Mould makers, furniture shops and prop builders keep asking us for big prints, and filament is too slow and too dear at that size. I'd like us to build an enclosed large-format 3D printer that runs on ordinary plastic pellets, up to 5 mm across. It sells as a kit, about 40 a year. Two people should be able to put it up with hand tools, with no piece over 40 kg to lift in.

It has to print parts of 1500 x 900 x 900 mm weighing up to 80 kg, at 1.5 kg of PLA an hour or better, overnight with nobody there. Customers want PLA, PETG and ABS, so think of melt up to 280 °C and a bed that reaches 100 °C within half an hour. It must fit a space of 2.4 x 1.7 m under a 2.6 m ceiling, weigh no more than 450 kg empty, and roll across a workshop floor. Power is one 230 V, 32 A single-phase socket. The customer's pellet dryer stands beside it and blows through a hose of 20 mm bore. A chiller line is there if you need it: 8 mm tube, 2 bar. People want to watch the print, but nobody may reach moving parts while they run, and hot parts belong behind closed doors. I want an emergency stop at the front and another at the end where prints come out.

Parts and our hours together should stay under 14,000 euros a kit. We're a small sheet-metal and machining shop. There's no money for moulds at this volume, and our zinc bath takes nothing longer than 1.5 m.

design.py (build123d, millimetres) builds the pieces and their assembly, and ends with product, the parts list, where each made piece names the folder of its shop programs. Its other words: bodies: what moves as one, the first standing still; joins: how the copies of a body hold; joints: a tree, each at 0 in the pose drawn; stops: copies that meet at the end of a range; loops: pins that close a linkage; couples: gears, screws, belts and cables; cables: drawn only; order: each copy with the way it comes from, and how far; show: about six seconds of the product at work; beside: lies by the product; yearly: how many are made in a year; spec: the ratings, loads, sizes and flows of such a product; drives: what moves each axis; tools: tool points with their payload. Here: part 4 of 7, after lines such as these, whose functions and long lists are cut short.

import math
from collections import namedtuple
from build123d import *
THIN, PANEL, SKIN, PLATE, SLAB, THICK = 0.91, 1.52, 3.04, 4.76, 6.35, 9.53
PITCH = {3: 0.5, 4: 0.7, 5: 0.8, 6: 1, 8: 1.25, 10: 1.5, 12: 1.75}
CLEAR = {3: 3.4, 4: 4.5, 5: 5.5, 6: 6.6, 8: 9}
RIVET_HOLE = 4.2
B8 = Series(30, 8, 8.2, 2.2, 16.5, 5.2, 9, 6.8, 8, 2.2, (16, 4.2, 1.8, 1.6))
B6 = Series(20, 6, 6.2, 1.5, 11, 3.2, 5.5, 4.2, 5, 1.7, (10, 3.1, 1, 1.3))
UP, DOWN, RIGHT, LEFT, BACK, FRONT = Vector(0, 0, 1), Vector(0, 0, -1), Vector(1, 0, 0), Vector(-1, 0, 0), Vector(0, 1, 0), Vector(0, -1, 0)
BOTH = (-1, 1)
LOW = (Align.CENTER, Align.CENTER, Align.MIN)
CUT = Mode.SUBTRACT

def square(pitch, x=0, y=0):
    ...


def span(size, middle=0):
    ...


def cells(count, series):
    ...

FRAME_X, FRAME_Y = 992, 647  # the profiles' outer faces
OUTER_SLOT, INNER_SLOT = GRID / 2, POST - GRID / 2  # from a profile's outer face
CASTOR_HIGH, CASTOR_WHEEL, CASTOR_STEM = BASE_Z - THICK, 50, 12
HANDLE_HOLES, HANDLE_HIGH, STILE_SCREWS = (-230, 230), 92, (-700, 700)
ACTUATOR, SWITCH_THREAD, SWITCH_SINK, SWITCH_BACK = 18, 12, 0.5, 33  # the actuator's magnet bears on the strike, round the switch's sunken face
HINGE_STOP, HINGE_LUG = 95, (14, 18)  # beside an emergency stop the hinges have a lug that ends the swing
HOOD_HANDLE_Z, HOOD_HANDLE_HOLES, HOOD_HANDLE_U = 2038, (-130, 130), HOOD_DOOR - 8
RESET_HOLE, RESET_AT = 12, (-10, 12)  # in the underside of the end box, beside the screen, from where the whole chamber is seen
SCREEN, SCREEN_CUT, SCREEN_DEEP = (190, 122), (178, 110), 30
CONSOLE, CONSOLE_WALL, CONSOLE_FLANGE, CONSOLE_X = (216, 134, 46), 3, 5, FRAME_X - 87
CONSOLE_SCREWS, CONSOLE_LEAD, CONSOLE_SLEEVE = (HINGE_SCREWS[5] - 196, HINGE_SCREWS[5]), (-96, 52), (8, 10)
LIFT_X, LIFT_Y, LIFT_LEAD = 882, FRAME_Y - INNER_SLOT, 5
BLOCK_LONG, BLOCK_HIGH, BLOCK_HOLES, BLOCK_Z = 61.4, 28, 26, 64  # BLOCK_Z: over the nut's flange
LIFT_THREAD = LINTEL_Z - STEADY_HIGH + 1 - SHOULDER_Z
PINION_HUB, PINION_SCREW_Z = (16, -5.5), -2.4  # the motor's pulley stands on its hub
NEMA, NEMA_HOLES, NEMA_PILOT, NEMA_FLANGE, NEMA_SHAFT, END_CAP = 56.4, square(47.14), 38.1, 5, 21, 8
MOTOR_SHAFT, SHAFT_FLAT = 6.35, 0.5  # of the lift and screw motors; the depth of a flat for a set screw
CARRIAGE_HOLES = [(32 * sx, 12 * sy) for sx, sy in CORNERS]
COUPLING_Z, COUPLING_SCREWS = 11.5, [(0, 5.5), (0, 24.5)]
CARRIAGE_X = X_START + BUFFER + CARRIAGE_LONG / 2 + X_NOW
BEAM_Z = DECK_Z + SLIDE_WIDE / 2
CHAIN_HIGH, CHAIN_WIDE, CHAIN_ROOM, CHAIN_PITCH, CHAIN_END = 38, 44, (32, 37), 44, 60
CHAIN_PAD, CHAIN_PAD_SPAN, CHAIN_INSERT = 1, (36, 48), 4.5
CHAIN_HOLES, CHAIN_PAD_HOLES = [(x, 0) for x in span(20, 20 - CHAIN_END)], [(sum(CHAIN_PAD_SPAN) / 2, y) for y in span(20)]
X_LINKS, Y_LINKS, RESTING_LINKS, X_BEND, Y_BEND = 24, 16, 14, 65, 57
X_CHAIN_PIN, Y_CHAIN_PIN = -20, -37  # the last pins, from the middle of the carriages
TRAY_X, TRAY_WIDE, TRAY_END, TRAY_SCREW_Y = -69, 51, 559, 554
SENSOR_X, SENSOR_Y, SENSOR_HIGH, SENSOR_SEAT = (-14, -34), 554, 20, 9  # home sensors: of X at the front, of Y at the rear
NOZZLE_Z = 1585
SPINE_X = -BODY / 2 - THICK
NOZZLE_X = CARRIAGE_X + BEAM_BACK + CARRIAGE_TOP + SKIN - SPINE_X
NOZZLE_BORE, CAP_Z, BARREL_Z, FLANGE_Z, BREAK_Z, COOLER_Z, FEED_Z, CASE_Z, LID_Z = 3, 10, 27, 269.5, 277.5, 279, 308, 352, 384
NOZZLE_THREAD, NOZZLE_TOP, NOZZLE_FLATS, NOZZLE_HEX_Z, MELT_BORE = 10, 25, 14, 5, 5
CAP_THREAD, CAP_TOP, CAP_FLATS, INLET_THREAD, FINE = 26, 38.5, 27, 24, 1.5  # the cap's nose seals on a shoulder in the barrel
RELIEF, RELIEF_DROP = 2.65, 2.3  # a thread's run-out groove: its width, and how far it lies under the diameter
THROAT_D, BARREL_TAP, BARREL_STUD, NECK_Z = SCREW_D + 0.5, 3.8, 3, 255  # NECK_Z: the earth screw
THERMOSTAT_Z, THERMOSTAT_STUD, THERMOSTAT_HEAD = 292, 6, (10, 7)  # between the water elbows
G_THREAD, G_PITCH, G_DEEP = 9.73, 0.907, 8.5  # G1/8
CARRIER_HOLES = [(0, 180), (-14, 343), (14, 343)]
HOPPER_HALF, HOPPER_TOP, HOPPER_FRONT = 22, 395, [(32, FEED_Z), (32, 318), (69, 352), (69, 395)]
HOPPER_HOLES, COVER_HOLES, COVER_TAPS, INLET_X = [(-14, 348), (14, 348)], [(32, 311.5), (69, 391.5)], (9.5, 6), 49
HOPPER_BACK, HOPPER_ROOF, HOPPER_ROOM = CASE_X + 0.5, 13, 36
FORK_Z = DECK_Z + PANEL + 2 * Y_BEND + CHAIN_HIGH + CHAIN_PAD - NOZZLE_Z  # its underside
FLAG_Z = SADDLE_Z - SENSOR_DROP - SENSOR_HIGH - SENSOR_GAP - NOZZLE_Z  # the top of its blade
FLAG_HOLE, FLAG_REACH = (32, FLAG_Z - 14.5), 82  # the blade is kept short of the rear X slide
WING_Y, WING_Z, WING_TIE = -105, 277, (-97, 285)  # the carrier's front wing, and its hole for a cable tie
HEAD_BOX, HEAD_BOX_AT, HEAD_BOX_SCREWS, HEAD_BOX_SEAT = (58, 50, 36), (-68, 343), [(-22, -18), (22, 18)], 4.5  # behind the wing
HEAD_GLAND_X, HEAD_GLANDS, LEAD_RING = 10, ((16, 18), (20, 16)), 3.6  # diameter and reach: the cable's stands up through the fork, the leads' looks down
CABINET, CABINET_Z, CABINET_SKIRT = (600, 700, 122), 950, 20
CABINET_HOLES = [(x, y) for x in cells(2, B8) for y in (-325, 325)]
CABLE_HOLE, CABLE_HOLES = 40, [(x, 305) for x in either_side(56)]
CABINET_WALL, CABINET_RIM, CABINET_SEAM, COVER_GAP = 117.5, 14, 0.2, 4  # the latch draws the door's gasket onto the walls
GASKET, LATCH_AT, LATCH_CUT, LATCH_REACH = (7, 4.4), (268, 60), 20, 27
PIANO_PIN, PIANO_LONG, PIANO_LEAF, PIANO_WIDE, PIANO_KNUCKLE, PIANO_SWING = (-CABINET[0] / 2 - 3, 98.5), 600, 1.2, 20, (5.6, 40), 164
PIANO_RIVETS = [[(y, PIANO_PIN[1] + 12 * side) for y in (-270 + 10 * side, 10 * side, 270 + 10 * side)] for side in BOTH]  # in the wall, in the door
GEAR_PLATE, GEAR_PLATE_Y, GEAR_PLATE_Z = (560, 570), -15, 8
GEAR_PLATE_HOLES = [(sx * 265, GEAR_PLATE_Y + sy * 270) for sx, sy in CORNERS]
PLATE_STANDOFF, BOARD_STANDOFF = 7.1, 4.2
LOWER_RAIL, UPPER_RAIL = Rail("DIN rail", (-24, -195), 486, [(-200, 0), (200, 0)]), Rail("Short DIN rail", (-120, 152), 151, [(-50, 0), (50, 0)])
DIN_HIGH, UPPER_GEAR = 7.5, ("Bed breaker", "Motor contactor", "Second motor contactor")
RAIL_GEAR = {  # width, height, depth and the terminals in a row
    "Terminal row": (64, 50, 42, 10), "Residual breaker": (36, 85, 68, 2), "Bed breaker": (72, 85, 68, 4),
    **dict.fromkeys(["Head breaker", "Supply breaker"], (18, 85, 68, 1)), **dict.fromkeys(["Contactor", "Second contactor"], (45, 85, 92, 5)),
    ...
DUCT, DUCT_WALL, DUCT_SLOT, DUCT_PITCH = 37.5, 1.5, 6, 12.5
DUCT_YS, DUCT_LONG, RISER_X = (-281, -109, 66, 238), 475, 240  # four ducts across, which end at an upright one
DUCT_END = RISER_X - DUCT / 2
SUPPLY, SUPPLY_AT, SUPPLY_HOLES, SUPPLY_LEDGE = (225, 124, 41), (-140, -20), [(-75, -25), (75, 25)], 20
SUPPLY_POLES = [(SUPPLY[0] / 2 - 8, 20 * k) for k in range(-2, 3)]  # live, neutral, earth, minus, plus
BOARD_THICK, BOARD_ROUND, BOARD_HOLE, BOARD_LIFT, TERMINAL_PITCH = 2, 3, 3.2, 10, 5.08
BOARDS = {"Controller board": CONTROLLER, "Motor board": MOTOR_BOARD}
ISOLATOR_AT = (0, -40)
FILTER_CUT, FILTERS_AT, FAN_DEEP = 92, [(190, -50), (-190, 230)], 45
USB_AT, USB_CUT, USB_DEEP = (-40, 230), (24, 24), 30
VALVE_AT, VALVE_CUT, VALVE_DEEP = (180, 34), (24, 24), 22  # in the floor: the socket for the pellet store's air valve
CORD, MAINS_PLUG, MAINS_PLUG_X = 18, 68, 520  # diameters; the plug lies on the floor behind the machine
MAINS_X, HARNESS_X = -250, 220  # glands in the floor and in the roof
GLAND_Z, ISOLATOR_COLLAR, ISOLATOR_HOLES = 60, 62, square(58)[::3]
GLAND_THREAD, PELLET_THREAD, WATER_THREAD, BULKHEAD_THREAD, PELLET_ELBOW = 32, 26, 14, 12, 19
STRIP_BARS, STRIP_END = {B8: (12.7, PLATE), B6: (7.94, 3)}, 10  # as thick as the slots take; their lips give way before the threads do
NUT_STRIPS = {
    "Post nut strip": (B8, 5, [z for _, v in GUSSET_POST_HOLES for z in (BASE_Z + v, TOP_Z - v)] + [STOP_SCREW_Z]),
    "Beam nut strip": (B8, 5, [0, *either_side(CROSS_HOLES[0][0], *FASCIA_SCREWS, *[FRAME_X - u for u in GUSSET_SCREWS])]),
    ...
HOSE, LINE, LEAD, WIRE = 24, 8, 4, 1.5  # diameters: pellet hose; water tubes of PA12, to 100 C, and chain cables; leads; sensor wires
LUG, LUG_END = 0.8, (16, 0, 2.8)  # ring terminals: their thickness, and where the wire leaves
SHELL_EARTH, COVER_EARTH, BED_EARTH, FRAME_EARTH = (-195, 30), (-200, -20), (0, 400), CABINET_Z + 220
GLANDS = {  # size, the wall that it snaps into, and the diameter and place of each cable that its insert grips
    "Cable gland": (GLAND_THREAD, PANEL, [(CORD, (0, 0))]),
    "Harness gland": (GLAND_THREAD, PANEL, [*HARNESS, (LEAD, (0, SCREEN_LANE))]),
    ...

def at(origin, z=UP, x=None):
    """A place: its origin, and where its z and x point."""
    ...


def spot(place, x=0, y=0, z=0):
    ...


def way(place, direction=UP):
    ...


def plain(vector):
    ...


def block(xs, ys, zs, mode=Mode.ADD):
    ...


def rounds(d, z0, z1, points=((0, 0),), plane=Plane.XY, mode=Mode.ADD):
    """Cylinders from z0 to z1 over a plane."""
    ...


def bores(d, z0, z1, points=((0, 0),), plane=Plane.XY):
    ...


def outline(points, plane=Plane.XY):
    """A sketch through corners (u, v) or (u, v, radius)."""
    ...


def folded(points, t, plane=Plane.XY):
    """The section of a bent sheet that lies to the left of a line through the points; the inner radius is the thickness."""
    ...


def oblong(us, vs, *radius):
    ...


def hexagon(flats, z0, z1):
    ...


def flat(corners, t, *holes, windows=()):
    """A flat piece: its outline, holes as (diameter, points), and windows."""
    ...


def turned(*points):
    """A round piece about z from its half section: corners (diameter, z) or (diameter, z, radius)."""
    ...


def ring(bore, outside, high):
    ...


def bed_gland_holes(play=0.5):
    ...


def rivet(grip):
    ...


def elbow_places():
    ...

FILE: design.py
def carrier_screws():
    return [(x, BEAM_Z - NOZZLE_Z + y) for x, y in CARRIAGE_HOLES]


def head_box_place():
    return at((SPINE_X - SKIN, *HEAD_BOX_AT), LEFT, FRONT)


def head_box_screws():
    """The y and z of their tapped holes in the carrier."""
    return [plain(spot(head_box_place(), *p))[1:] for p in HEAD_BOX_SCREWS]


def head_gland(side):
    """The mouth of the junction box's upper (1) or lower (-1) gland."""
    return at((HEAD_GLAND_X, side * (HEAD_BOX[1] / 2 + HEAD_GLANDS[side < 0][1]), HEAD_BOX[2] / 2), BACK * side)


def lead_holes():
    return [plain(spot(Rot(0, 0, turn), LEAD_RING))[:2] for turn in (0, 72, -72, 144, -144)]


def make_head_junction_box():
    """The heater cable meets the heaters' leads and the barrel's earth on its terminals; its screws sit in wells outside the sealed room."""
    # One solid with its lid and glands
    long, high, deep = HEAD_BOX
    with BuildPart() as box:
        extrude(outline(oblong(span(long), span(high), 4)), deep)
        extrude(outline(oblong(span(long + 1), span(high + 1), 4.5), Plane.XY.offset(deep)), -6)
        for side, (d, reach), bore, holes in zip((1, -1), HEAD_GLANDS, (LINE, LEAD - 1), ([(0, 0)], lead_holes())):
            rounds(d, -reach, 0, plane=Plane(head_gland(side)))
            bores(bore, -reach, 0, holes, Plane(head_gland(side)))
        with Locations(*[(*p, deep) for p in HEAD_BOX_SCREWS]):
            CounterBoreHole(CLEAR[4] / 2, 4.25, deep - HEAD_BOX_SEAT)
    return box.part

def make_head_carrier():
    """An upright plate whose forked top flange takes the end of the cable chain."""
    top, reach, low, wing = FORK_Z + SKIN, 104, BEAM_Z - NOZZLE_Z - 70, WING_Z
    shape = [(-30, 99, 4), (24, 99, 4), (24, low - 16), (40, low, 4), (40, wing - 16, 4), (25, wing), (25, top), (WING_Y, top), (WING_Y, wing, 4), (-40, wing, 4), (-40, low, 4), (-30, low - 10)]
    near, far = [Y_CHAIN_PIN + u for u in CHAIN_PAD_SPAN]
    with BuildPart() as carrier:
        extrude(folded([(SPINE_X, 99), (SPINE_X, top), (SPINE_X - reach, top)], SKIN, Plane.XZ), 2 * reach, both=True)
        extrude(outline(shape, Plane.YZ), -2 * reach, mode=Mode.INTERSECT)
        extrude(outline(oblong((-2 * reach, SPINE_X - 30), (near - 54, near), 20), Plane.XY.offset(FORK_Z)), SKIN, mode=CUT)
        extrude(outline(oblong((-2 * reach, SPINE_X - 44), (far, reach), 10), Plane.XY.offset(FORK_Z)), SKIN, mode=CUT)  # clears the cable tower
        bores(CLEAR[4], SPINE_X - SKIN, SPINE_X, [WING_TIE], Plane.YZ)
        bores(CLEAR[5], SPINE_X - SKIN, SPINE_X, CARRIER_HOLES + carrier_screws(), Plane.YZ)
        bores(4, SPINE_X - SKIN, SPINE_X, [FLAG_HOLE, *head_box_screws()], Plane.YZ)
        bores(HEAD_GLANDS[0][0] + 1, FORK_Z, top, [plain(spot(head_box_place() * head_gland(1)))[:2]])
        bores(CLEAR[4], FORK_Z, top, [(CARRIAGE_X + TRAY_X - NOZZLE_X + v, Y_CHAIN_PIN + u) for u, v in CHAIN_PAD_HOLES])
    return carrier.part


def make_y_home_flag():
    (near, far), (left, right), back = span(12, FLAG_HOLE[0]), span(14, CARRIAGE_X + SENSOR_X[1] - NOZZLE_X), SPINE_X - SKIN
    with BuildPart() as flag:
        extrude(folded([(back, FLAG_HOLE[1] - 6), (back, FLAG_Z), (left, FLAG_Z)], SKIN, Plane.XZ.offset(-far)), far - near)
        extrude(outline([(left, near), (right, near), (right, FLAG_REACH, 3), (left, FLAG_REACH, 3)], Plane.XY.offset(FLAG_Z)), -SKIN)
        bores(CLEAR[4], back - SKIN, back, [FLAG_HOLE], Plane.YZ)
    return flag.part


# ---------------------------------------------------------------- Control cabinet and service ports


def pan(wide, high, deep, rim=0):
    """A sheet with four walls folded up, whose ends meet to be welded; the wall at +x may have a rim."""
    for across, along, plane, lip, short in ((wide, high, Plane.XZ, rim, PANEL + CABINET_SEAM), (high, wide, Plane.YZ, 0, 0)):
        line = [(-across / 2, deep), (-across / 2, 0), (across / 2, 0), (across / 2, deep)] + [(across / 2 - lip, deep)] * (lip > 0)
        extrude(folded(line, PANEL, plane), along / 2 - 2 * PANEL, both=True)
        for s in BOTH:
            ends = oblong((s * (across / 2 - PANEL), s * across / 2), (3 * PANEL, deep - 3 * PANEL * (s * lip > 0)))
            extrude(outline(ends, plane), along / 2 - short, both=True)


def make_cabinet():
    with BuildPart() as cabinet:
        pan(CABINET[0], CABINET[1], CABINET_WALL, CABINET_RIM)
        bores(CLEAR[5], 0, PANEL, CABINET_HOLES)
        bores(CABLE_HOLE, 0, PANEL, CABLE_HOLES)
        bores(PLATE_STANDOFF, 0, PANEL, GEAR_PLATE_HOLES)
        bores(CLEAR[5], 0, CABINET[1], [SHELL_EARTH], Plane.XZ)
        bores(GLAND_THREAD + 0.5, 0, CABINET[1], [(MAINS_X, GLAND_Z)], Plane.XZ)
        extrude(outline(oblong(*map(span, VALVE_CUT, VALVE_AT)), Plane.XZ), CABINET[1], mode=CUT)
        bores(GLAND_THREAD + 0.5, -CABINET[1], 0, [(HARNESS_X, GLAND_Z)], Plane.XZ)
        for d, point in bed_gland_holes():
            bores(d, 0, PANEL, [point])
        bores(RIVET_HOLE, -CABINET[0], 0, PIANO_RIVETS[0], Plane.YZ)
    return cabinet.part


def make_cabinet_cover():
    """The door; drawn with its outer face on z = 0, so x runs the other way."""
    with BuildPart() as cover:
        pan(*[size + 2 * (COVER_GAP + PANEL) for size in CABINET[:2]], CABINET_SKIRT)
        for (x, y), (wide, high) in ((USB_AT, USB_CUT), (LATCH_AT, (LATCH_CUT, LATCH_CUT)), *[(p, (FILTER_CUT, FILTER_CUT)) for p in FILTERS_AT]):
            block(span(wide, -x), span(high, y), (0, PANEL), CUT)
        bores(ISOLATOR_COLLAR + 1, 0, PANEL, [ISOLATOR_AT])
        bores(CLEAR[5], 0, PANEL, [(-COVER_EARTH[0], COVER_EARTH[1])])
        bores(CLEAR[4], 0, PANEL, [(-x, y) for x, y in shifted(ISOLATOR_HOLES, ISOLATOR_AT)])
        bores(RIVET_HOLE, 0, CABINET[0], [(y, CABINET[2] - z) for y, z in PIANO_RIVETS[1]], Plane.YZ)
    return cover.part


def shifted(points, by):
    return [(x + by[0], y + by[1]) for x, y in points]


def board_standoffs():
    return [p for board in BOARDS.values() for p in shifted(board.holes, board.at)]


def make_gear_plate():
    tapped = [p for rail in (LOWER_RAIL, UPPER_RAIL) for p in shifted(rail.holes, rail.at)]
    holes = (CLEAR[4], GEAR_PLATE_HOLES + shifted(SUPPLY_HOLES, SUPPLY_AT)), (4, tapped), (BOARD_STANDOFF, board_standoffs())
    return flat(oblong(span(GEAR_PLATE[0]), span(GEAR_PLATE[1], GEAR_PLATE_Y), 4), SKIN, *holes)


def piano_leaf(side):
    """Side -1 lies on the cabinet's wall and has the pin; side 1 lies inside the door's skirt."""
    (d, long), z = PIANO_KNUCKLE, PIANO_PIN[1]
    face = -CABINET[0] / 2 - (COVER_GAP - PIANO_LEAF) * (side > 0)
    with BuildPart() as leaf:
        block((face - PIANO_LEAF, face), span(PIANO_LONG), (z, z + side * PIANO_WIDE))
        rounds(d, *span(PIANO_LONG), [PIANO_PIN], Plane.XZ)
        for k in range(side < 0, PIANO_LONG // long, 2):
            bores(d + 1, *span(long + 0.2, (k + 0.5) * long - PIANO_LONG / 2), [PIANO_PIN], Plane.XZ)
        rounds(3.1 if side > 0 else 3, *span(PIANO_LONG), [PIANO_PIN], Plane.XZ, CUT if side > 0 else Mode.ADD)
        bores(RIVET_HOLE, -CABINET[0], 0, PIANO_RIVETS[side > 0], Plane.YZ)
    return leaf.part


def make_cabinet_hinge_wall_leaf():
    return piano_leaf(-1)


def make_cabinet_hinge_door_leaf():
    return piano_leaf(1)


def make_cabinet_rivet():
    return rivet(PANEL + PIANO_LEAF)


def make_cabinet_gasket():
    wide, thick = GASKET
    outer, inner = [oblong(*[span(size + 2 * (COVER_GAP - PANEL - inset)) for size in CABINET[:2]]) for inset in (0, wide)]
    return flat(outer, thick, windows=[inner])


def make_cabinet_latch():
    with BuildPart() as housing:
        block(span(LATCH_CUT - 0.4), span(LATCH_CUT - 0.4), (-PANEL, 4))
        rounds(30, -PANEL - 4, -PANEL)
        block(span(LATCH_CUT + 1), span(10), (0, 2))
        bores(12.1, -PANEL - 4, 4)
    return housing.part


def make_cabinet_latch_cam():
    """A square key turns it behind the cabinet's rim."""
    under = CABINET_WALL - PANEL - CABINET[2]
    with BuildPart() as cam:
        rounds(12, under, 4)
        extrude(outline(oblong((-9, LATCH_REACH), span(18), 8), Plane.XY.offset(under)), -3)
        for s in BOTH:  # ramps that draw the door onto its gasket
            extrude(outline([(3 * s, under), (9 * s, under), (9 * s, under - 2)], Plane.YZ.offset(9)), LATCH_REACH, dir=RIGHT, mode=CUT)
        block(span(7), span(7), (-2, 4), CUT)
    return cam.part


def make_reset_button():
    # One solid with its cap
    return turned((0, -12), (RESET_HOLE - 0.2, -12), (RESET_HOLE - 0.2, -5), (RESET_HOLE + 1, -2.5), (RESET_HOLE - 0.2, -2.5), (RESET_HOLE - 0.2, 0), (15, 0), (15, 2), (10, 2), (10, 3.5, 1), (0, 3.5))


def make_plate_standoff():
    return ring(4, PLATE_STANDOFF, GEAR_PLATE_Z)


def make_board_standoff():
    """The board snaps over its slit head."""
    neck, top = BOARD_HOLE - 0.1, BOARD_LIFT + BOARD_THICK
    with BuildPart() as standoff:
        add(turned((0, 0), (BOARD_STANDOFF, 0), (BOARD_STANDOFF, BOARD_LIFT), (neck, BOARD_LIFT), (neck, top), (BOARD_HOLE + 0.7, top), (2.4, top + 2), (0, top + 2)))
        block(span(1.2), span(2 * BOARD_STANDOFF), (BOARD_LIFT - 4, top + 2), CUT)
    return standoff.part


def make_din_rail(size):
    """DIN rail 35 x 7.5."""
    half = [(13.5, 0), (13.5, 6.5), (17.5, 6.5), (17.5, 7.5), (12.5, 7.5), (12.5, 1)]
    with BuildPart() as rail:
        extrude(outline(half + [(-y, z) for y, z in half[::-1]], Plane.YZ), size.long / 2, both=True)
        bores(CLEAR[4], 0, 1, size.holes)
    return rail.part


def rail_gear_poles(name):
    """The x and z of the terminals in a row."""
    wide, _, deep, poles = RAIL_GEAR[name]
    return [((wide - 4) * ((pole + 0.5) / poles - 0.5), DIN_HIGH + 0.4 * deep) for pole in range(poles)]


def make_rail_gear(name):
    wide, high, deep, poles = RAIL_GEAR[name]
    shoulder, front, mouth = DIN_HIGH + 0.65 * deep, DIN_HIGH + deep, min(8, (wide - 4) / poles - 1.3)
    with BuildPart() as case:
        block(span(wide), span(high), (2, shoulder))
        block(span(wide), span(0.53 * high), (2, front))
        block(span(wide), span(32), (2, DIN_HIGH), CUT)
        block(span(wide), span(35), (DIN_HIGH - 1, DIN_HIGH), CUT)
        for x, z in rail_gear_poles(name):  # the terminals' mouths, and the wells of their screws
            for y in span(high):
                block(span(mouth, x), span(16, y), span(8, z), CUT)
            bores(0.85 * mouth, shoulder - 3, shoulder, [(x, y) for y in span(high - 12)])
        if "breaker" in name:  # toggle
            block(span(wide - 4), span(18), (front - 4, front), CUT)
            extrude(outline([(-5, front - 4), (4, front - 4), (9, front + 5, 1), (5, front + 7, 1)], Plane.YZ), wide / 2 - 3, both=True)
        elif name in ("Bed relay", "Heater relays"):  # heat sink
            with Locations((0, 0, DIN_HIGH + 4)), GridLocations(6, 0, wide // 6, 1):
                Box(3.5, high, 0.4 * deep - 12, align=LOW, mode=CUT)
        else:  # label field
            block(span(wide - 6), span(0.2 * high), (front - 1, front), CUT)
    return case.part


def make_motor_supply():
    (long, wide, high), fan = SUPPLY, (-50, 0)
    with BuildPart() as supply:
        block(span(long), span(wide), (0, high))
        with BuildSketch(Plane.XY.offset(high)), Locations(fan):  # the fan's grille
            for d in (58, 44, 30):
                Circle(d / 2)
                Circle(d / 2 - 4.5, mode=CUT)
            for turn in (0, 90):
                Rectangle(wide, 3, turn, mode=CUT)
        extrude(amount=-4, mode=CUT)
        for x, y in SUPPLY_POLES:  # screw terminals between barriers
            block(span(18, x), span(17, y), (SUPPLY_LEDGE - 3, high), CUT)
        rounds(8, SUPPLY_LEDGE - 3, SUPPLY_LEDGE, SUPPLY_POLES)
        bores(4, 0, 5, SUPPLY_HOLES)
    return supply.part


def duct(length, openings=()):
    """A slotted duct with its lid, from x = 0; where another duct ends on it, the fingers are broken out."""
    room = DUCT - 2 * DUCT_WALL
    with BuildPart() as channel:
        block((0, length), span(DUCT), (0, DUCT))
        block((0, length), span(room), span(room, DUCT / 2), CUT)
        with Locations(*[((k + 0.5) * DUCT_PITCH, 0, DUCT / 2 + 1) for k in range(int(length / DUCT_PITCH))]):
            Box(DUCT_SLOT, DUCT, room - 6, mode=CUT)
        for x in openings:
            block(span(room, x), (0, DUCT), span(room, DUCT / 2), CUT)
    return channel.part


def make_wiring_duct():
    # Five lengths, drawn as one
    foot = DUCT_YS[0] - DUCT / 2
    across, upright = duct(DUCT_LONG), duct(DUCT_YS[-1] + DUCT / 2 - foot, [y - foot for y in DUCT_YS])
    with BuildPart() as ducts:
        with Locations(*[(DUCT_END - DUCT_LONG, y) for y in DUCT_YS]):
            add(across)
        with Locations(Location((RISER_X, foot, 0), (0, 0, 90))):
            add(upright)
    return ducts.part


def lug(d):
    end, _, high = LUG_END
    with BuildPart() as terminal:
        rounds({4: 8, 5: 15}[d], 0, LUG)  # the wide one spans a profile's slot
        block((0, end), span(4.4), (0, LUG))
        rounds(2 * high - LUG, end - 7, end, [(0, high)], Plane.YZ)
        bores(d + 0.3, 0, LUG)
    return terminal.part


def make_earth_lug_m4():
    return lug(4)


def make_earth_lug_m5():
    return lug(5)


def make_board(board):
    return flat(oblong(*map(span, board.size), BOARD_ROUND), BOARD_THICK, (BOARD_HOLE, board.holes))


def panel_unit(front, high, cut, deep, wall=PANEL):
    """A bezel on the panel's face, a body through its cut-out, and clips behind the sheet."""
    extrude(outline(oblong(span(front[0]), span(front[1]), 5)), high)
    block(span(cut[0] - 0.4), span(cut[1] - 0.4), (-deep, 0))
    block(span(cut[0] + 1), span(20), (-wall - 4, -wall))


def make_console():
    """Its face is z = 0, and its flange lies on the rear wall; a cable tie draws the slit sleeve onto the screen's lead."""
    (high, wide, deep), (sleeve, long), screws = CONSOLE, CONSOLE_SLEEVE, FRAME_X - INNER_SLOT - CONSOLE_X
    shell = [(-high / 2, -wide / 2, 8), (high / 2, -wide / 2, 8), (high / 2, wide / 2), (-high / 2, wide / 2)]
    flange = [(-high / 2, -deep), (high / 2, -deep), (high / 2, screws + 10, 8), (-high / 2, screws + 10, 8)]
    with BuildPart() as console:
        extrude(outline(shell), -deep)
        extrude(outline(oblong(span(high - 2 * CONSOLE_WALL), span(wide - 2 * CONSOLE_WALL), 5), Plane.XY.offset(-CONSOLE_WALL)), 2 * CONSOLE_WALL - deep, mode=CUT)
        block(*map(span, SCREEN_CUT), (-CONSOLE_WALL, 0), CUT)
        extrude(outline(flange, Plane.XZ.offset(-wide / 2)), CONSOLE_FLANGE)
        bores(CLEAR[5], 0, -wide, [(z - sum(CONSOLE_SCREWS) / 2, screws) for z in CONSOLE_SCREWS], Plane.XZ)
        rounds(sleeve, -deep, CONSOLE_WALL + long - deep, [CONSOLE_LEAD])
        bores(LEAD, -deep, -deep / 2, [CONSOLE_LEAD])
        block(span(1.2, CONSOLE_LEAD[0]), span(sleeve + 1, CONSOLE_LEAD[1]), (CONSOLE_WALL - deep, -deep / 2), CUT)
    return console.part


def make_touch_screen():
    with BuildPart() as screen:
        panel_unit(SCREEN, 6, SCREEN_CUT, SCREEN_DEEP, CONSOLE_WALL)
        block(span(154), span(86), (5.5, 6), CUT)
    return screen.part


def make_usb_socket():
    with BuildPart() as coupler:
        panel_unit((31, 31), 3, USB_CUT, USB_DEEP)
        extrude(outline([(-4.25, -3.9), (4.25, -3.9), (4.25, 2.4), (2.75, 3.9), (-2.75, 3.9), (-4.25, 2.4)], Plane.XY.offset(3)), -9, mode=CUT)  # USB B
    return coupler.part


def make_valve_socket():
    with BuildPart() as coupler:
        panel_unit((31, 31), 3, VALVE_CUT, VALVE_DEEP)
        bores(16, -8, 3)
        rounds(2.4, -8, 0, [(x, 0) for x in span(7)])
    return coupler.part


def make_mains_plug():
    """IEC 60309, 32 A, two poles and earth: from the cord's gland along z to the shroud."""
    floor, mouth, pins = 112, 158, 12.5
    with BuildPart() as plug:
        add(turned((0, 25), (CORD, 25), (CORD, 0), (36, 0, 3), (36, 24), (48, 28), (58, 100), (MAINS_PLUG, 102), (MAINS_PLUG, floor), (57, floor), (57, mouth), (49.7, mouth), (49.7, floor), (0, floor)))
        with PolarLocations(19, 12):
            Cylinder(2.5, 20, align=LOW, mode=CUT)
        for d, turn in ((8, 90), (6, 210), (6, 330)):
            with Locations(Rot(0, 0, turn) * Pos(pins, 0)):
                add(turned((0, floor), (d, floor), (d, mouth - 1, 2), (0, mouth - 1)))
        rounds(6, floor, mouth, [(0, 28.5)])  # key
    return plug.part


def filter_unit(deep):
    with BuildPart() as grille:
        panel_unit((116, 116), 12, (FILTER_CUT, FILTER_CUT), deep)
        bores(80, -deep, 4)
        for k in range(-3, 4):
            block(span(90), span(7, 13 * k), (3, 12), CUT)
    return grille.part


def make_filter_fan():
    # One solid with its wheel
    with BuildPart() as fan:
        add(filter_unit(FAN_DEEP))
        rounds(34, -FAN_DEEP, 24 - FAN_DEEP)
        with Locations((0, 0, -FAN_DEEP)), PolarLocations(28, 4, 45):
            Box(28, 4, 3, align=LOW)
        with Locations((0, 0, 14 - FAN_DEEP)), PolarLocations(25.5, 7):
            Box(24, 20, 1.2, rotation=(45, 0, 0))
    return fan.part


def make_outlet_filter():
    return filter_unit(14)


def make_main_switch():
    with BuildPart() as switch:
        rounds(ISOLATOR_COLLAR, -PANEL, 4)
        block(span(70), span(70), (-PANEL - 8, -PANEL))
        block(span(50), span(58), (-52, -PANEL))
        bores(4, -PANEL - 8, -PANEL, ISOLATOR_HOLES)
        bores(8.1, -20, 4)
    return switch.part


def make_main_switch_knob():
    with BuildPart() as knob:
        rounds(8, -19.9, 4.1)
        rounds(46, 4.1, 7)
        extrude(outline(oblong(span(11), span(50), 4), Plane.XY.offset(7)), 7.4)
    return knob.part


def bulkhead(d, flats):
    """A hexagon on the wall, and the thread that goes through it."""
    hexagon(flats, 0, 5)
    rounds(d, -BULKHEAD_THREAD, 0)


def lock_nut(d, flats):
    with BuildPart() as nut:
        hexagon(flats, 0, 5)
        bores(d, 0, 5)
    return nut.part


def make_gland(name):
    """Its barbs snap behind the wall; its cap squeezes the insert onto each cable."""
    # One solid with its cap and insert
    d, wall, cables = GLANDS[name]
    top = d / 2 + 12
    with BuildPart() as gland:
        add(turned((0, -wall - 6), (d - 1, -wall - 6), (d + 1.5, -wall), (d, -wall), (d, 0), (d + 3, 0), (d + 3, top, 3), (0, top)))
        hexagon(d + 6, 0, 5)
        for bore, point in cables:
            bores(bore, -top, top, [point])
    return gland.part


def make_pellet_port():
    """An elbow inside the hood, a straight hose tail outside."""
    with BuildPart() as port:
        bulkhead(PELLET_THREAD, 32)
        rounds(25, 5, 32)
        rounds(20, -40, 0)
        rounds(20, 0, 40, [(0, PELLET_ELBOW)], Plane.YZ)
        bores(18, -40, 29)
        bores(17, 0, 40, [(0, PELLET_ELBOW)], Plane.YZ)
    return port.part


def make_pellet_port_nut():
    return lock_nut(PELLET_THREAD, 32)


def make_water_port():
    with BuildPart() as port:
        bulkhead(WATER_THREAD, 17)
        rounds(13, -17, 16)
        bores(8, -17, 16)
    return port.part


def make_water_port_nut():
    return lock_nut(WATER_THREAD, 17)


def make_grommet():
    lip, wall = CABLE_HOLE + 5, 2 * PANEL
    # Each cable pierces its membrane, and is sealed by it; the holes are left off
    return turned((36, -1.4), (0, -1.4), (0, -2), (lip, -2), (lip, 0), (CABLE_HOLE, 0), (CABLE_HOLE, wall), (lip, wall), (lip, wall + 2), (36, wall + 2))


def make_cable_bracket():
    """A tie point for cables at the front hood post."""
    with BuildPart() as bracket:
        extrude(folded([(-6, 0), (7.5, 0), (7.5, 58)], PANEL), 48)
        bores(CLEAR[5], -PANEL, 0, [(0, 24)], Plane.XZ)
        bores(CLEAR[4], 0, 9, [(48, z) for z in (14, 34)], Plane.YZ)
    return bracket.part


# ---------------------------------------------------------------- Parts list


def made(material, finish, **more):
    return {"material": material, "finish": finish, **more}


def bought(name, material, finish, grams, *threads, **more):
    return {"bought": name, "material": material, "finish": finish, "grams": grams, **({"threads": list(threads)} if threads else {}), **more}


def thread(d, start, end, male=False, pitch=None):
    return {"male": male, "d": d, "pitch": pitch or PITCH[d], "from": list(start), "to": list(end)}


def slot_nut_entry(name, series, grams, holes):
    return bought(name, "mild steel", "zinc steel", grams, *[thread(5, (x, 0, series.nut[3]), (x, 0, -series.nut[1])) for x in holes])


BLACK = "#232426 paint"
EXTRUDED = made("aluminium 6063-T6", "black anodised")
MILLED = made("aluminium 6061-T6", "black anodised")
CLADDING = made("aluminium 5052-H32", BLACK)
STEEL_SHEET = made("mild steel S235", BLACK)
GLAZING = made("PC", "clear")
HINGE_NAME, HOOD_HINGE_NAME = "die-cast hinge for slotted profile, 50 x 50", "die-cast hinge for slotted profile, 40 x 40"
PILE_NAME = "self-adhesive pile weatherstrip, 6.7 wide"
DRIVE_BEARING_NAME = "flanged ball bearing F688ZZ, 8 x 16 x 5"
STOP_NAME = "emergency stop in a box 60 x 60, latching, 2 NC"
DOOR_SWITCH_NAME = "door interlock, RFID-coded safety switch M12 x 1, two self-monitored outputs, for wiring in series, PL e, 24 V"
RAIL_SET = "profile rail and carriage 15, standard, 1360 long, 11.4 kN"
SCREW_SET = "ball screw and nut 16 x 5, thread 1460 long, 13.5 kN"
LIFT_MOTOR_NAME = "closed-loop stepper motor NEMA 23 with driver and spring brake, 56 x 90, 36 V 2 A, 0.55 N m, separate logic supply"
AXIS_MOTOR_NAME = "closed-loop stepper motor NEMA 23 with driver, 56 x 88, 36 V 3 A, 1.2 N m, separate logic supply"
IDLER_NAME = "idler pulley HTD 5M, 16 teeth, 15 mm belt, on two ball bearings, bore 8"
SCREW_MOTOR_NAME = "stepper motor NEMA 23, 56 x 76, round shaft 6.35, 36 V 2.8 A, 1.9 N m"
THRUST_NAME = "angular contact ball bearing 7200 B, 40 degrees, 10 x 30 x 9, 12.9 kN static thrust"
CHAIN_NAME, CHAIN_NYLON = "drag chain 32 x 37 inside, pitch 44, R 55", ("pa6 glass filled", "black plastic")
ISOLATOR_NAME = "main switch, 2-pole 40 A, lockable, for mounting behind a panel"


def chain_inserts(holes, z):
    return [thread(4, (*p, z), (*p, z + CHAIN_INSERT)) for p in holes]


def bulkhead_entries(piece, name, d, material, finish, grams, nut_grams):
    return {
        piece: bought(f"{name}, M{d} x 1.5", material, finish, grams, thread(d, (0, 0, 0), (0, 0, -BULKHEAD_THREAD), True, 1.5)),
        piece + " nut": bought(f"lock nut M{d} x 1.5", material, finish, nut_grams, thread(d, (0, 0, 0), (0, 0, 5), pitch=1.5)),
    }


def gland_entry(d, cables):
    holes = " + ".join(str(bore) for bore, _ in cables)
    return bought(f"snap-in cable gland with strain relief, size {d}, insert for {holes}", "pa6", "black plastic", round(d * d / 33))


PIECES = {
    "Nut M5": {"bought": "ISO4032 M5"},
    "Slot nut 8": slot_nut_entry("hammer nut for profile 30, slot 8, M5, steel", B8, 3.6, [0]),
    "Slot nut 6": slot_nut_entry("hammer nut for profile 20, slot 6, M5, steel", B6, 1, [0]),
    "Double slot nut 8": slot_nut_entry("slide-in double T-nut, slot 8, 2 x M5 at 30", B8, 24, cells(2, B8)),
    "Double slot nut 6": slot_nut_entry("slide-in double T-nut, slot 6, 2 x M5 at 20", B6, 8, cells(2, B6)),
    **dict.fromkeys(["Corner post", "Stop post", "Base beam", "Top beam", "End beam", "Middle post", "Floor bearer"], EXTRUDED),
    **dict.fromkeys(["Hood post", "Rear hood post", "Roof rail", "Roof end rail", "Roof bar", "Roof cross bar", "Chain shelf"], EXTRUDED),
    **dict.fromkeys(["Corner plate", "Rear corner plate", "Hood corner plate", "Foot plate"], STEEL_SHEET),
    "Castor": bought("levelling castor 50, stem M12, 250 kg", "die-cast aluminium", BLACK, 620, thread(CASTOR_STEM, (0, 0, CASTOR_HIGH), (0, 0, CASTOR_HIGH + 15), True)),
    **dict.fromkeys(["Post cover", "Stop post cover", "Middle cover", "Hood post cover", "Base fascia", "Top end fascia", "Base end fascia"], CLADDING),
    **dict.fromkeys(["Floor panel", "Rear panel", "Roof panel", "Front hood frame", "Rear hood frame"], CLADDING),
    **dict.fromkeys(["Left front door", "Right front door", "Left end door", "Right end door", "Hood door"], CLADDING),
    **dict.fromkeys(["Front hood pane", "Rear hood pane", "Front door pane", "End door pane", "Hood door pane"], GLAZING),
    **dict.fromkeys(["Hinge stile", "Lock stile", "Hood stile"], EXTRUDED),
    **dict.fromkeys(["Front strike", "End strike", "Hood strike"], STEEL_SHEET),
    **dict.fromkeys(NUT_STRIPS, made("mild steel S235", "zinc steel")),
    "Tie nut strip": made("mild steel S235", "blackened steel"),
    **{f"{name} nut strip": made("stainless steel 304", "stainless steel") for name in ("Post", "Beam", "Eaves")},  # too long for the plating bath
    **{f"{name} nut strip": made("aluminium 6061-T6", "aluminium") for name in ("Lift", "Bed", "Arm", "Roof")},  # their screws only locate what lies on the profile
    "Front draught strip": bought(f"{PILE_NAME}, 4.9 m", "felt", "black felt", 60),
    "End draught strip": bought(f"{PILE_NAME}, 5.4 m", "felt", "black felt", 60),
    "Sleeve grommet": bought("rubber sleeve grommet 8 x 57, bore 5", "rubber", "black rubber", 2),
    "Door rivet": {"bought": "RIVET 4x6", "finish": "blackened steel"},
    **dict.fromkeys(["Hinge frame leaf", "Hinge door leaf"], bought(HINGE_NAME, "zinc", "#38393c paint", 50)),
    **dict.fromkeys(["Stop hinge frame leaf", "Stop hinge door leaf"], bought(f"{HINGE_NAME}, with a stop at {HINGE_STOP} degrees", "zinc", "#38393c paint", 55)),
    **dict.fromkeys(["Hood hinge frame leaf", "Hood hinge door leaf"], bought(HOOD_HINGE_NAME, "zinc", "#38393c paint", 27)),
    "Door handle": bought("tubular handle, 460 centres, M6", "aluminium 6063", "black plastic", 380, *[thread(6, (0, v, 0), (0, v, 14)) for v in HANDLE_HOLES]),
    "Hood handle": bought("bow handle, 260 centres, M4", "aluminium 6063", "black anodised", 90, *[thread(4, (0, v, 0), (0, v, 9)) for v in HOOD_HANDLE_HOLES]),
    "Door magnet": bought("pot magnet 10 x 8 with stud M4, 20 N", "neodymium magnet in steel", "zinc steel", 5, thread(4, (0, 0, 0), (0, 0, -6), True)),
    "Door actuator": bought("coded RFID actuator in a pot magnet 18 x 8 with stud M4, 30 N", "neodymium magnet in steel", "black plastic", 12, thread(4, (0, 0, 0), (0, 0, -6), True)),
    "Door switch": bought(DOOR_SWITCH_NAME, "brass", "nickel", 20, thread(SWITCH_THREAD, (0, 0, -SWITCH_SINK), (0, 0, -SKIN), True, 1)),
    **dict.fromkeys(["Stop base", "Reset stop base"], bought(STOP_NAME, "abs", "black plastic", 50)),
    "Reset button": bought("snap-in push button 12, 1 NO, 24 V", "pa6", "blue plastic", 4),
    "Stop lid": bought(STOP_NAME, "abs", "yellow plastic", 55),
    "Stop button": bought(STOP_NAME, "pa6", "red plastic", 14),
    "Printed job": bought("workpiece: a wavy wall printed from pellets", "PLA", "#62615a plastic", 14000, prop=True),
    **dict.fromkeys(["Bed arm", "Bed beam", "Bed keel"], EXTRUDED),
    **dict.fromkeys(["Lift base", "Lift bridge", "Nut bracket", "Screw steady"], MILLED),
    "Rail buffer": bought("polyurethane stop ring 25 x 11 on a steel sleeve for M4", "rubber PU", "black rubber", 13),
    "Limit sensor": bought("inductive limit sensor, block 30 x 12 x 20 with a side nose of 6, 2 mm, PNP NC 24 V", "pbt", "black plastic", 16),
    "Cable clamp": bought("snap-in cable clamp with strain relief, for slot 8", "pa6", "black plastic", 4),
    "Bed insulator": made("phenolic laminate", "dark brown plastic"),
    "Bed plate": made("aluminium tooling plate", "aluminium"),
    "Print sheet": made("spring steel", "#8a856f paint"),
    "Heater pad": bought("silicone heater pad 810 x 420, 230 V 1200 W, self-adhesive, with thermistor and thermal fuse", "silicone", "#b5482a plastic", 790),
    "Bed junction box": bought("junction box 100 x 40 x 46 with terminals and three cable glands M20, 230 V 32 A, to 130 C", "PA6-GF30 V0", "black plastic", 190),
    "Magnetic foil": bought("magnet sheet 1730 x 1020 x 1, self-adhesive, to 130 C", "ferrite magnet", "black plastic", 6400),
    "Lift rail": bought(RAIL_SET, "bearing steel", "ground steel", 1970),
    "Lift block": bought(RAIL_SET, "bearing steel", "ground steel", 180, *[thread(4, (*p, BLOCK_HIGH), (*p, BLOCK_HIGH - 5)) for p in square(BLOCK_HOLES)]),
    "Lift screw": bought(SCREW_SET, "bearing steel", "bright steel", 2150, thread(16, (0, 0, 0), (0, 0, LIFT_THREAD), True, LIFT_LEAD), thread(12, (0, 0, -36), (0, 0, -22), True, 1)),
    "Lift nut": bought(SCREW_SET, "bearing steel", "grey steel", 220, thread(16, (0, 0, -10), (0, 0, 40), pitch=LIFT_LEAD)),
    "Screw support": bought("flanged fixed bearing unit for a ball screw, FK 12", "steel C45", "bright steel", 130),
    "Screw support inner": bought("flanged fixed bearing unit for a ball screw, FK 12", "bearing steel", "ground steel", 25),
    "Screw lock nut": bought("bearing lock nut M12 x 1, 17 across flats", "steel C45", "blackened steel", 6, thread(12, (0, 0, 0), (0, 0, 5), pitch=1)),
    "Steady bearing outer": {"bought": "BEARING 6000"},
    "Steady bearing inner": {"bought": "BEARING 6000"},
    "Lift motor pulley": bought("timing pulley GT2, 20 teeth, 9 mm belt, bore 6.35", "aluminium 6061", "aluminium", 6, thread(4, *[(d / 2, 0, PINION_SCREW_Z) for d in (MOTOR_SHAFT, PINION_HUB[0])])),
    "Lift screw pulley": bought("timing pulley GT2, 50 teeth, 9 mm belt, bore 10", "aluminium 6061", "aluminium", 23, thread(4, (0, -5, 5.5), (0, -14.5, 5.5))),
    "Lift belt": bought("timing belt round-tooth 2 mm, 9 wide, endless, 240 long, 120 teeth", "rubber", "black rubber", 3, flexible=True),
    "Lift motor": bought(LIFT_MOTOR_NAME, "laminated steel", "black paint", 900, *[thread(5, (*p, 0), (*p, -NEMA_FLANGE)) for p in NEMA_HOLES]),
    "Lift motor shaft": bought(LIFT_MOTOR_NAME, "stainless steel 303", "ground steel", 14),
    **dict.fromkeys(["X slide profile", "Y slide profile"], made("aluminium 6063-T6", "anodised aluminium")),
    **dict.fromkeys(["Drive housing", "Idler housing", "Motor bell", "Carriage"], MILLED),
    **dict.fromkeys(["Tie plate", "Front saddle", "Rear saddle"], STEEL_SHEET),
    "Belt clamp": made("mild steel S235", "red paint"),
    "Carriage skirt": made("PA12", "black plastic"),
    "Rod wiper": made("felt", "black felt"),
    "Head wiper": made("PTFE", "black plastic"),
    **dict.fromkeys(["Drive shaft", "Idler axle", "Eccentric"], made("stainless steel 303", "stainless steel")),
    "X guide rod": bought("hardened and ground guide rod 6 h6 x 1800", "bearing steel", "chrome", 400),
    "Y guide rod": bought("hardened and ground guide rod 6 h6 x 1100", "bearing steel", "chrome", 244),
    "X belt": bought("timing belt round-tooth 5 mm, 15 wide, 3770 long", "rubber", "black rubber", 190, flexible=True),
    "Y belt": bought("timing belt round-tooth 5 mm, 15 wide, 2370 long", "rubber", "black rubber", 120, flexible=True),
    "Buffer": bought("push-in polyurethane buffer 8 x 10", "rubber PU", "#2f9fe0 plastic", 0.6),
    "Drive pulley": bought("timing pulley HTD 5M, 16 teeth, 15 mm belt, no hub, bore 8", "aluminium 6061", "aluminium", 18, thread(4, (4, 0, 0), (10, 0, 0))),
    "Idler pulley": bought(IDLER_NAME, "aluminium 6061", "aluminium", 18),
    "Idler hub": bought(IDLER_NAME, "bearing steel", "ground steel", 9),
    "Drive bearing outer": bought(DRIVE_BEARING_NAME, "bearing steel", "ground steel", 3),
    "Drive bearing inner": bought(DRIVE_BEARING_NAME, "bearing steel", "ground steel", 1.4),
    "Coupling": bought("jaw coupling 25 x 30 for set screws, bores 8, 5 N m", "aluminium 6061", "#2e8b4a paint", 32, *[thread(4, (0, -4, z), (0, -12.5, z)) for _, z in COUPLING_SCREWS]),
    "Axis motor": bought(AXIS_MOTOR_NAME, "laminated steel", "black paint", 1000),
    "Axis motor shaft": bought(AXIS_MOTOR_NAME, "stainless steel 303", "ground steel", 22),
    "Track roller": bought("track roller bearing with groove for a 6 mm rod, 5 x 17 x 8", "bearing steel", "ground steel", 10),
    **dict.fromkeys(["Cable tower", "Gantry end angle", "X home flag"], STEEL_SHEET),
    "Chain tray": made("aluminium 5052-H32", "aluminium"),
    "Sensor bracket": made("PETG", "#d2601a plastic"),
    "Chain link": bought(CHAIN_NAME + ", one link", *CHAIN_NYLON, 22),
    "Resting chain": bought(f"{CHAIN_NAME}, end bracket and {RESTING_LINKS} links", *CHAIN_NYLON, 335),
    "Fixed chain end": bought(CHAIN_NAME + ", end bracket with inserts M4", *CHAIN_NYLON, 30, *chain_inserts(CHAIN_HOLES, -CHAIN_HIGH / 2)),
    "Moving chain end": bought(CHAIN_NAME + ", pivoting end bracket with inserts M4", *CHAIN_NYLON, 20, *chain_inserts(CHAIN_PAD_HOLES, -CHAIN_HIGH / 2 - CHAIN_PAD)),
    "Home sensor": bought("inductive sensor, block 26 x 18 x 20, 4 mm, PNP 24 V", "pbt", "grey plastic", 25),
    **dict.fromkeys(["Feed housing", "Gear case", "Gear lid", "Head spine"], MILLED),
    **dict.fromkeys(["Motor pinion", "Counter wheel", "Countershaft", "Screw wheel"], made("alloy steel 42CrMo4", "bright steel")),
    **dict.fromkeys(["Barrel guard", "Hopper cover"], made("stainless steel 304", "polished stainless steel")),
    **dict.fromkeys(["Blower holder", "Probe arm", "Head carrier"], STEEL_SHEET),
    "Y home flag": made("mild steel S235", "red paint"),
    "Nozzle": made("tool steel H13", "bright steel", threads=[thread(NOZZLE_THREAD, (0, 0, CAP_Z + RELIEF), (0, 0, NOZZLE_TOP), True)]),
    "Barrel cap": made("tool steel H13", "bright steel", threads=[
        thread(NOZZLE_THREAD, (0, 0, CAP_Z), (0, 0, NOZZLE_TOP + 1)), thread(CAP_THREAD, (0, 0, BARREL_Z + RELIEF), (0, 0, CAP_TOP), True, FINE),
    ]),
    "Barrel": made("nitriding steel 41CrAlMo7", "grey steel", threads=[thread(CAP_THREAD, (0, 0, BARREL_Z), (0, 0, CAP_TOP - RELIEF), pitch=FINE)]),
    "Screw spacer": made("alloy steel 42CrMo4", "bright steel"),
    "Barrel jacket": bought("slit insulating sleeve of silica fibre felt, 39 x 47 x 213, to 1000 C", "silica felt", "white felt", 18),
    "Motor plug": bought("crimp plug housing, 6 poles, pitch 4", "pa6", "white plastic", 3),
    "Extruder screw": made("nitriding steel 31CrMoV9", "bright steel"),
    "Heat break": made("mica sheet", "dark grey plastic"),

    "Cooling block": made("aluminium 6061-T6", "anodised aluminium", threads=[thread(G_THREAD, spot(p), spot(p, z=-G_DEEP), pitch=G_PITCH) for p in elbow_places()]),
    "Hopper": {**MILLED, "threads": [thread(INLET_THREAD, (INLET_X, 0, HOPPER_TOP), (INLET_X, 0, HOPPER_TOP - HOPPER_ROOF), pitch=FINE)]},
    "Pellet inlet": {**MILLED, "threads": [thread(INLET_THREAD, (0, 0, -RELIEF), (0, 0, -HOPPER_ROOF), True, FINE)]},
    "Screw key": bought("parallel key DIN 6885, 4 x 4 x 12", "steel C45", "bright steel", 1.4),
    "Lid dowel": {"bought": "ISO2338 5x12"},
    "Screw washer": bought("washer DIN 9021 M5", "mild steel", "zinc steel", 1.4),
    "Band heater": bought("mineral-insulated band heater with clamp and a thermocouple K for its cut-out, 32 x 56, 230 V 340 W, to 700 C", "stainless steel", "stainless steel", 110),
    "Nozzle heater": bought("coil heater with clamp and a double thermocouple K for its control and its cut-out, 22 x 10.5, 230 V 80 W, to 700 C", "stainless steel", "stainless steel", 16),
    "Nozzle sock": bought("insulating nozzle sock of silica fibre felt, 38 x 22.5, to 1000 C", "silica felt", "black felt", 2),
    "Cooler thermostat": bought("screw-in bimetal thermostat M4, opens at 50 C, 24 V", "brass", "nickel", 4, thread(4, (0, 0, 0), (0, 0, -THERMOSTAT_STUD), True)),
    "Head junction box": bought("junction box 58 x 50 x 36 with terminals, a cable gland M16 and a gland M20 with a five-hole insert, 230 V 10 A, to 130 C", "PA6-GF30 V0", "black plastic", 75),
    "Thermocouple": bought("screw-in thermocouple K, M3", "stainless steel", "stainless steel", 1.6, thread(3, (0, 0, 0), (0, 0, -BARREL_STUD), True)),
    "Barrel earth": bought("screw-in earth terminal M3, nickel-plated", "brass", "nickel", 2.5, thread(3, (0, 0, 0), (0, 0, -BARREL_STUD), True)),
    "Guard edge trim": bought("edge clip for 1 mm sheet, 60 long: silica fibre over a stainless spring core, to 700 C", "silica felt", "black felt", 0.5),
    "Screw seal": bought("shaft sealing ring G 17 x 23 x 3", "rubber NBR", "black rubber", 1.2),
    "Water elbow": bought("push-in elbow for water, G1/8, tube 8, to 100 C", "brass", "black plastic", 18, thread(G_THREAD, (0, 0, 0), (0, 0, -6), True, G_PITCH)),
    "Vent foam": bought("filter foam sleeve 23 x 38 x 22", "foam", "dark grey foam", 1),
    "Hose cuff": bought("antistatic spiral pellet hose 20 x 24, its end", "rubber PU", "#d9d6cc plastic", 8),
    "Hose clip": bought("worm-drive hose clip 20 to 32", "stainless steel", "stainless steel", 18),
    "Level sensor": bought("capacitive pellet level sensor M12 x 1, PNP 24 V", "pbt", "black plastic", 15, thread(12, (0, 0, 0), (0, 0, -5), True, 1)),
    **dict.fromkeys(["Screw bearing outer", "Screw bearing inner"], {"bought": "BEARING 6802"}),
    **dict.fromkeys(["Counter bearing outer", "Counter bearing inner"], {"bought": "BEARING 625"}),
    **dict.fromkeys(["Pinion bearing outer", "Pinion bearing inner"], {"bought": "BEARING 608"}),
    "Thrust bearing outer": bought(THRUST_NAME, "bearing steel", "ground steel", 21),
    "Thrust bearing inner": bought(THRUST_NAME, "bearing steel", "ground steel", 9),
    "Screw motor": bought(SCREW_MOTOR_NAME, "laminated steel", "black paint", 1040),
    "Screw motor shaft": bought(SCREW_MOTOR_NAME, "stainless steel 303", "ground steel", 14),
    "Blower": bought("radial fan 60 x 28, 24 V 4 W", "pbt", "black plastic", 55),
    "Bed probe": bought("inductive bed probe 18 x 18 x 36, 8 mm, NPN 24 V", "pbt", "red plastic", 25),
    **dict.fromkeys(["Cabinet", "Cabinet cover", "Cable bracket"], made("steel DC01", BLACK)),
    "Gear plate": made("aluminium 5052-H32", "aluminium"),
    "Console": made("PETG", "black plastic"),
    **dict.fromkeys(BOARDS, made("FR4", "blue plastic")),
    **dict.fromkeys(["Cabinet hinge wall leaf", "Cabinet hinge door leaf"], bought("continuous hinge 40 x 1.2, 600 long", "stainless steel", "stainless steel", 160)),
    "Cabinet rivet": {"bought": "RIVET 4x2.7", "finish": "blackened steel"},
    "Cabinet gasket": bought("self-adhesive sealing strip of closed-cell EPDM foam, 7 x 4.4, 2.6 m", "foam", "black foam", 12),
    **dict.fromkeys(["Cabinet latch", "Cabinet latch cam"], bought("snap-in quarter-turn latch for a square key, sealed", "PA6-GF30", "black plastic", 10)),
    "Earthing slot nut": slot_nut_entry("earthing hammer nut with teeth that cut through the anodising, slot 8, M5, steel", B8, 3.6, [0]),
    "Plate standoff": {"bought": "STANDOFF M4x8"},
    "Board standoff": bought("self-clinching snap-top standoff, 10 long, for a board hole of 3.2", "stainless steel", "stainless steel", 1),
    "Grommet": bought("closed rubber membrane grommet for a hole of 40", "rubber", "black rubber", 4),
    "DIN rail": bought("DIN rail 35 x 7.5, 486 long", "mild steel", "zinc steel", 165),
    "Short DIN rail": bought("DIN rail 35 x 7.5, 151 long", "mild steel", "zinc steel", 51),
    "Terminal row": bought("row of ten rail terminals 6 mm2: four earth terminals, six bridged for the neutral", "PA6 V0", "grey plastic", 170),
    "Residual breaker": bought("residual current breaker with overload trip, 2-pole C32 30 mA 230 V", "PA6-GF30 V0", "light grey plastic", 210),
    "Bed breaker": bought("rail circuit breaker, four poles, 230 V B8", "PA6-GF30 V0", "light grey plastic", 400),
    **{f"{name} breaker": bought(f"rail circuit breaker, one pole, 230 V {rating}", "PA6-GF30 V0", "light grey plastic", 100) for name, rating in (("Head", "B6"), ("Supply", "D10"))},
    "Wiring duct": bought("self-adhesive slotted wiring duct 37.5 x 37.5 with lid, 2.46 m", "PVC", "grey plastic", 620),
    **{f"Earth lug M{d}": bought(f"crimp ring terminal M{d} for the earth wire, nickel-plated", "copper", "nickel", 1.5) for d in (4, 5)},
    **dict.fromkeys(["Contactor", "Second contactor"], bought("contactor 3-pole 40 A with mirror contact, coil 24 V DC", "PA6-GF30 V0", "light grey plastic", 480)),
    **dict.fromkeys(["Motor contactor", "Second motor contactor"], bought("contactor 230 V 25 A with mirror contact, makes 100 A, coil 24 V DC", "PA6-GF30 V0", "light grey plastic", 230)),
    "Safety relay": bought("two-channel safety relay for two circuits, with monitored reset and contactor feedback, contacts 230 V 8 A, 24 V 4 W", "PA6-GF30 V0", "yellow plastic", 320),
    "Temperature limiter": bought("thermal cut-out: latching safety temperature limiter for four thermocouples K, set to 530 C, 24 V 2 W", "PA6-GF30 V0", "light grey plastic", 160),
    "Bed relay": bought("rail solid state relay with heat sink, four channels, 230 V 10 A", "PA6-GF30 V0", "black plastic", 480),
    "Heater relays": bought("rail solid state relay, three channels, 230 V 5 A", "PA6-GF30 V0", "black plastic", 260),
    "Control supply": bought("rail power supply, 230 V to 24 V 100 W", "PC V0", "dark grey plastic", 270),
    "Motor supply": bought("cased power supply, 230 V to 36 V 600 W", "aluminium", "aluminium", 950, *[thread(4, (*p, 0), (*p, 5)) for p in SUPPLY_HOLES]),
    "Touch screen": bought("7 inch touch screen with panel clips, 190 x 122, 24 V 6 W", "pc-abs v0", "dark grey plastic", 550),
    "USB socket": bought("snap-in panel socket USB B, with lead and plug", "pc-abs v0", "black plastic", 30),
    "Valve socket": bought("snap-in panel socket, 2 poles, 24 V", "pc-abs v0", "black plastic", 18),
    "Mains plug": bought("industrial mains plug IEC 60309, 2P+E, 230 V 32 A", "PA6 V0", "blue plastic", 230),
    "Filter fan": bought("snap-in filter fan 92, 24 V 5 W", "abs v0", "dark grey plastic", 350),
    "Outlet filter": bought("snap-in outlet filter 92", "abs v0", "dark grey plastic", 90),
    "Main switch": bought(ISOLATOR_NAME, "PA6-GF30 V0", "yellow plastic", 190, *[thread(4, (*p, -PANEL), (*p, -PANEL - 8)) for p in ISOLATOR_HOLES]),
    "Main switch knob": bought(ISOLATOR_NAME, "PA6-GF30 V0", "red plastic", 15),
    **{name: gland_entry(d, cables) for name, (d, _, cables) in GLANDS.items()},
    **bulkhead_entries("Pellet port", "bulkhead elbow with hose tails 20", PELLET_THREAD, "aluminium 6061", "aluminium", 50, 5),
    **bulkhead_entries("Water port", "bulkhead union, push-in 8", WATER_THREAD, "brass", "nickel", 28, 4),
}


# ---------------------------------------------------------------- Where each copy goes, and in which order

PLACES, BODIES, BARS, STRIP_HOLES, EARTHS = {}, {"frame": []}, [], [], {}
JOINS, JOINTS, STOPS, LOOPS, COUPLES, DRIVES, CABLES = [], [], [], [], [], [], []


def copies(name, piece):
    return [place * piece for place in PLACES[name]]


def enter(name, place, body):
    PLACES.setdefault(name, []).append(place)
    BODIES.setdefault(body, []).append(f"{name}-{len(PLACES[name])}")
    return BODIES[body][-1]


def bar_at(point):
    return next(bar for bar in BARS if bar.holds(point))


def nut_strip(name, origin, along, out):
    """Slides a tapped strip into the slot that runs from origin along a face that looks toward out."""
    series, _, places = NUT_STRIPS[name]
    holes = [Vector(origin) + along * x for x in places]
    bar_at(holes[0] - out).load(name, at(Vector(origin) - out * (series.lip + STRIP_BARS[series][1]), out, along))
    STRIP_HOLES.extend(holes)


def join(first, second, how):
    JOINS.append([first, second, how])


def rotor(name, on, place):
    JOINTS.append({"name": name, "type": "hinge", "on": on, "moves": name, "at": plain(place.position), "axis": plain(way(place))})


def earth_lug(unit, name, d, place, body=None):
    unit.put(f"Earth lug M{d}", place, way(place), 15, body)
    EARTHS[name] = [spot(place, *LUG_END), spot(place, *LUG_END) + way(place, RIGHT) * 10]
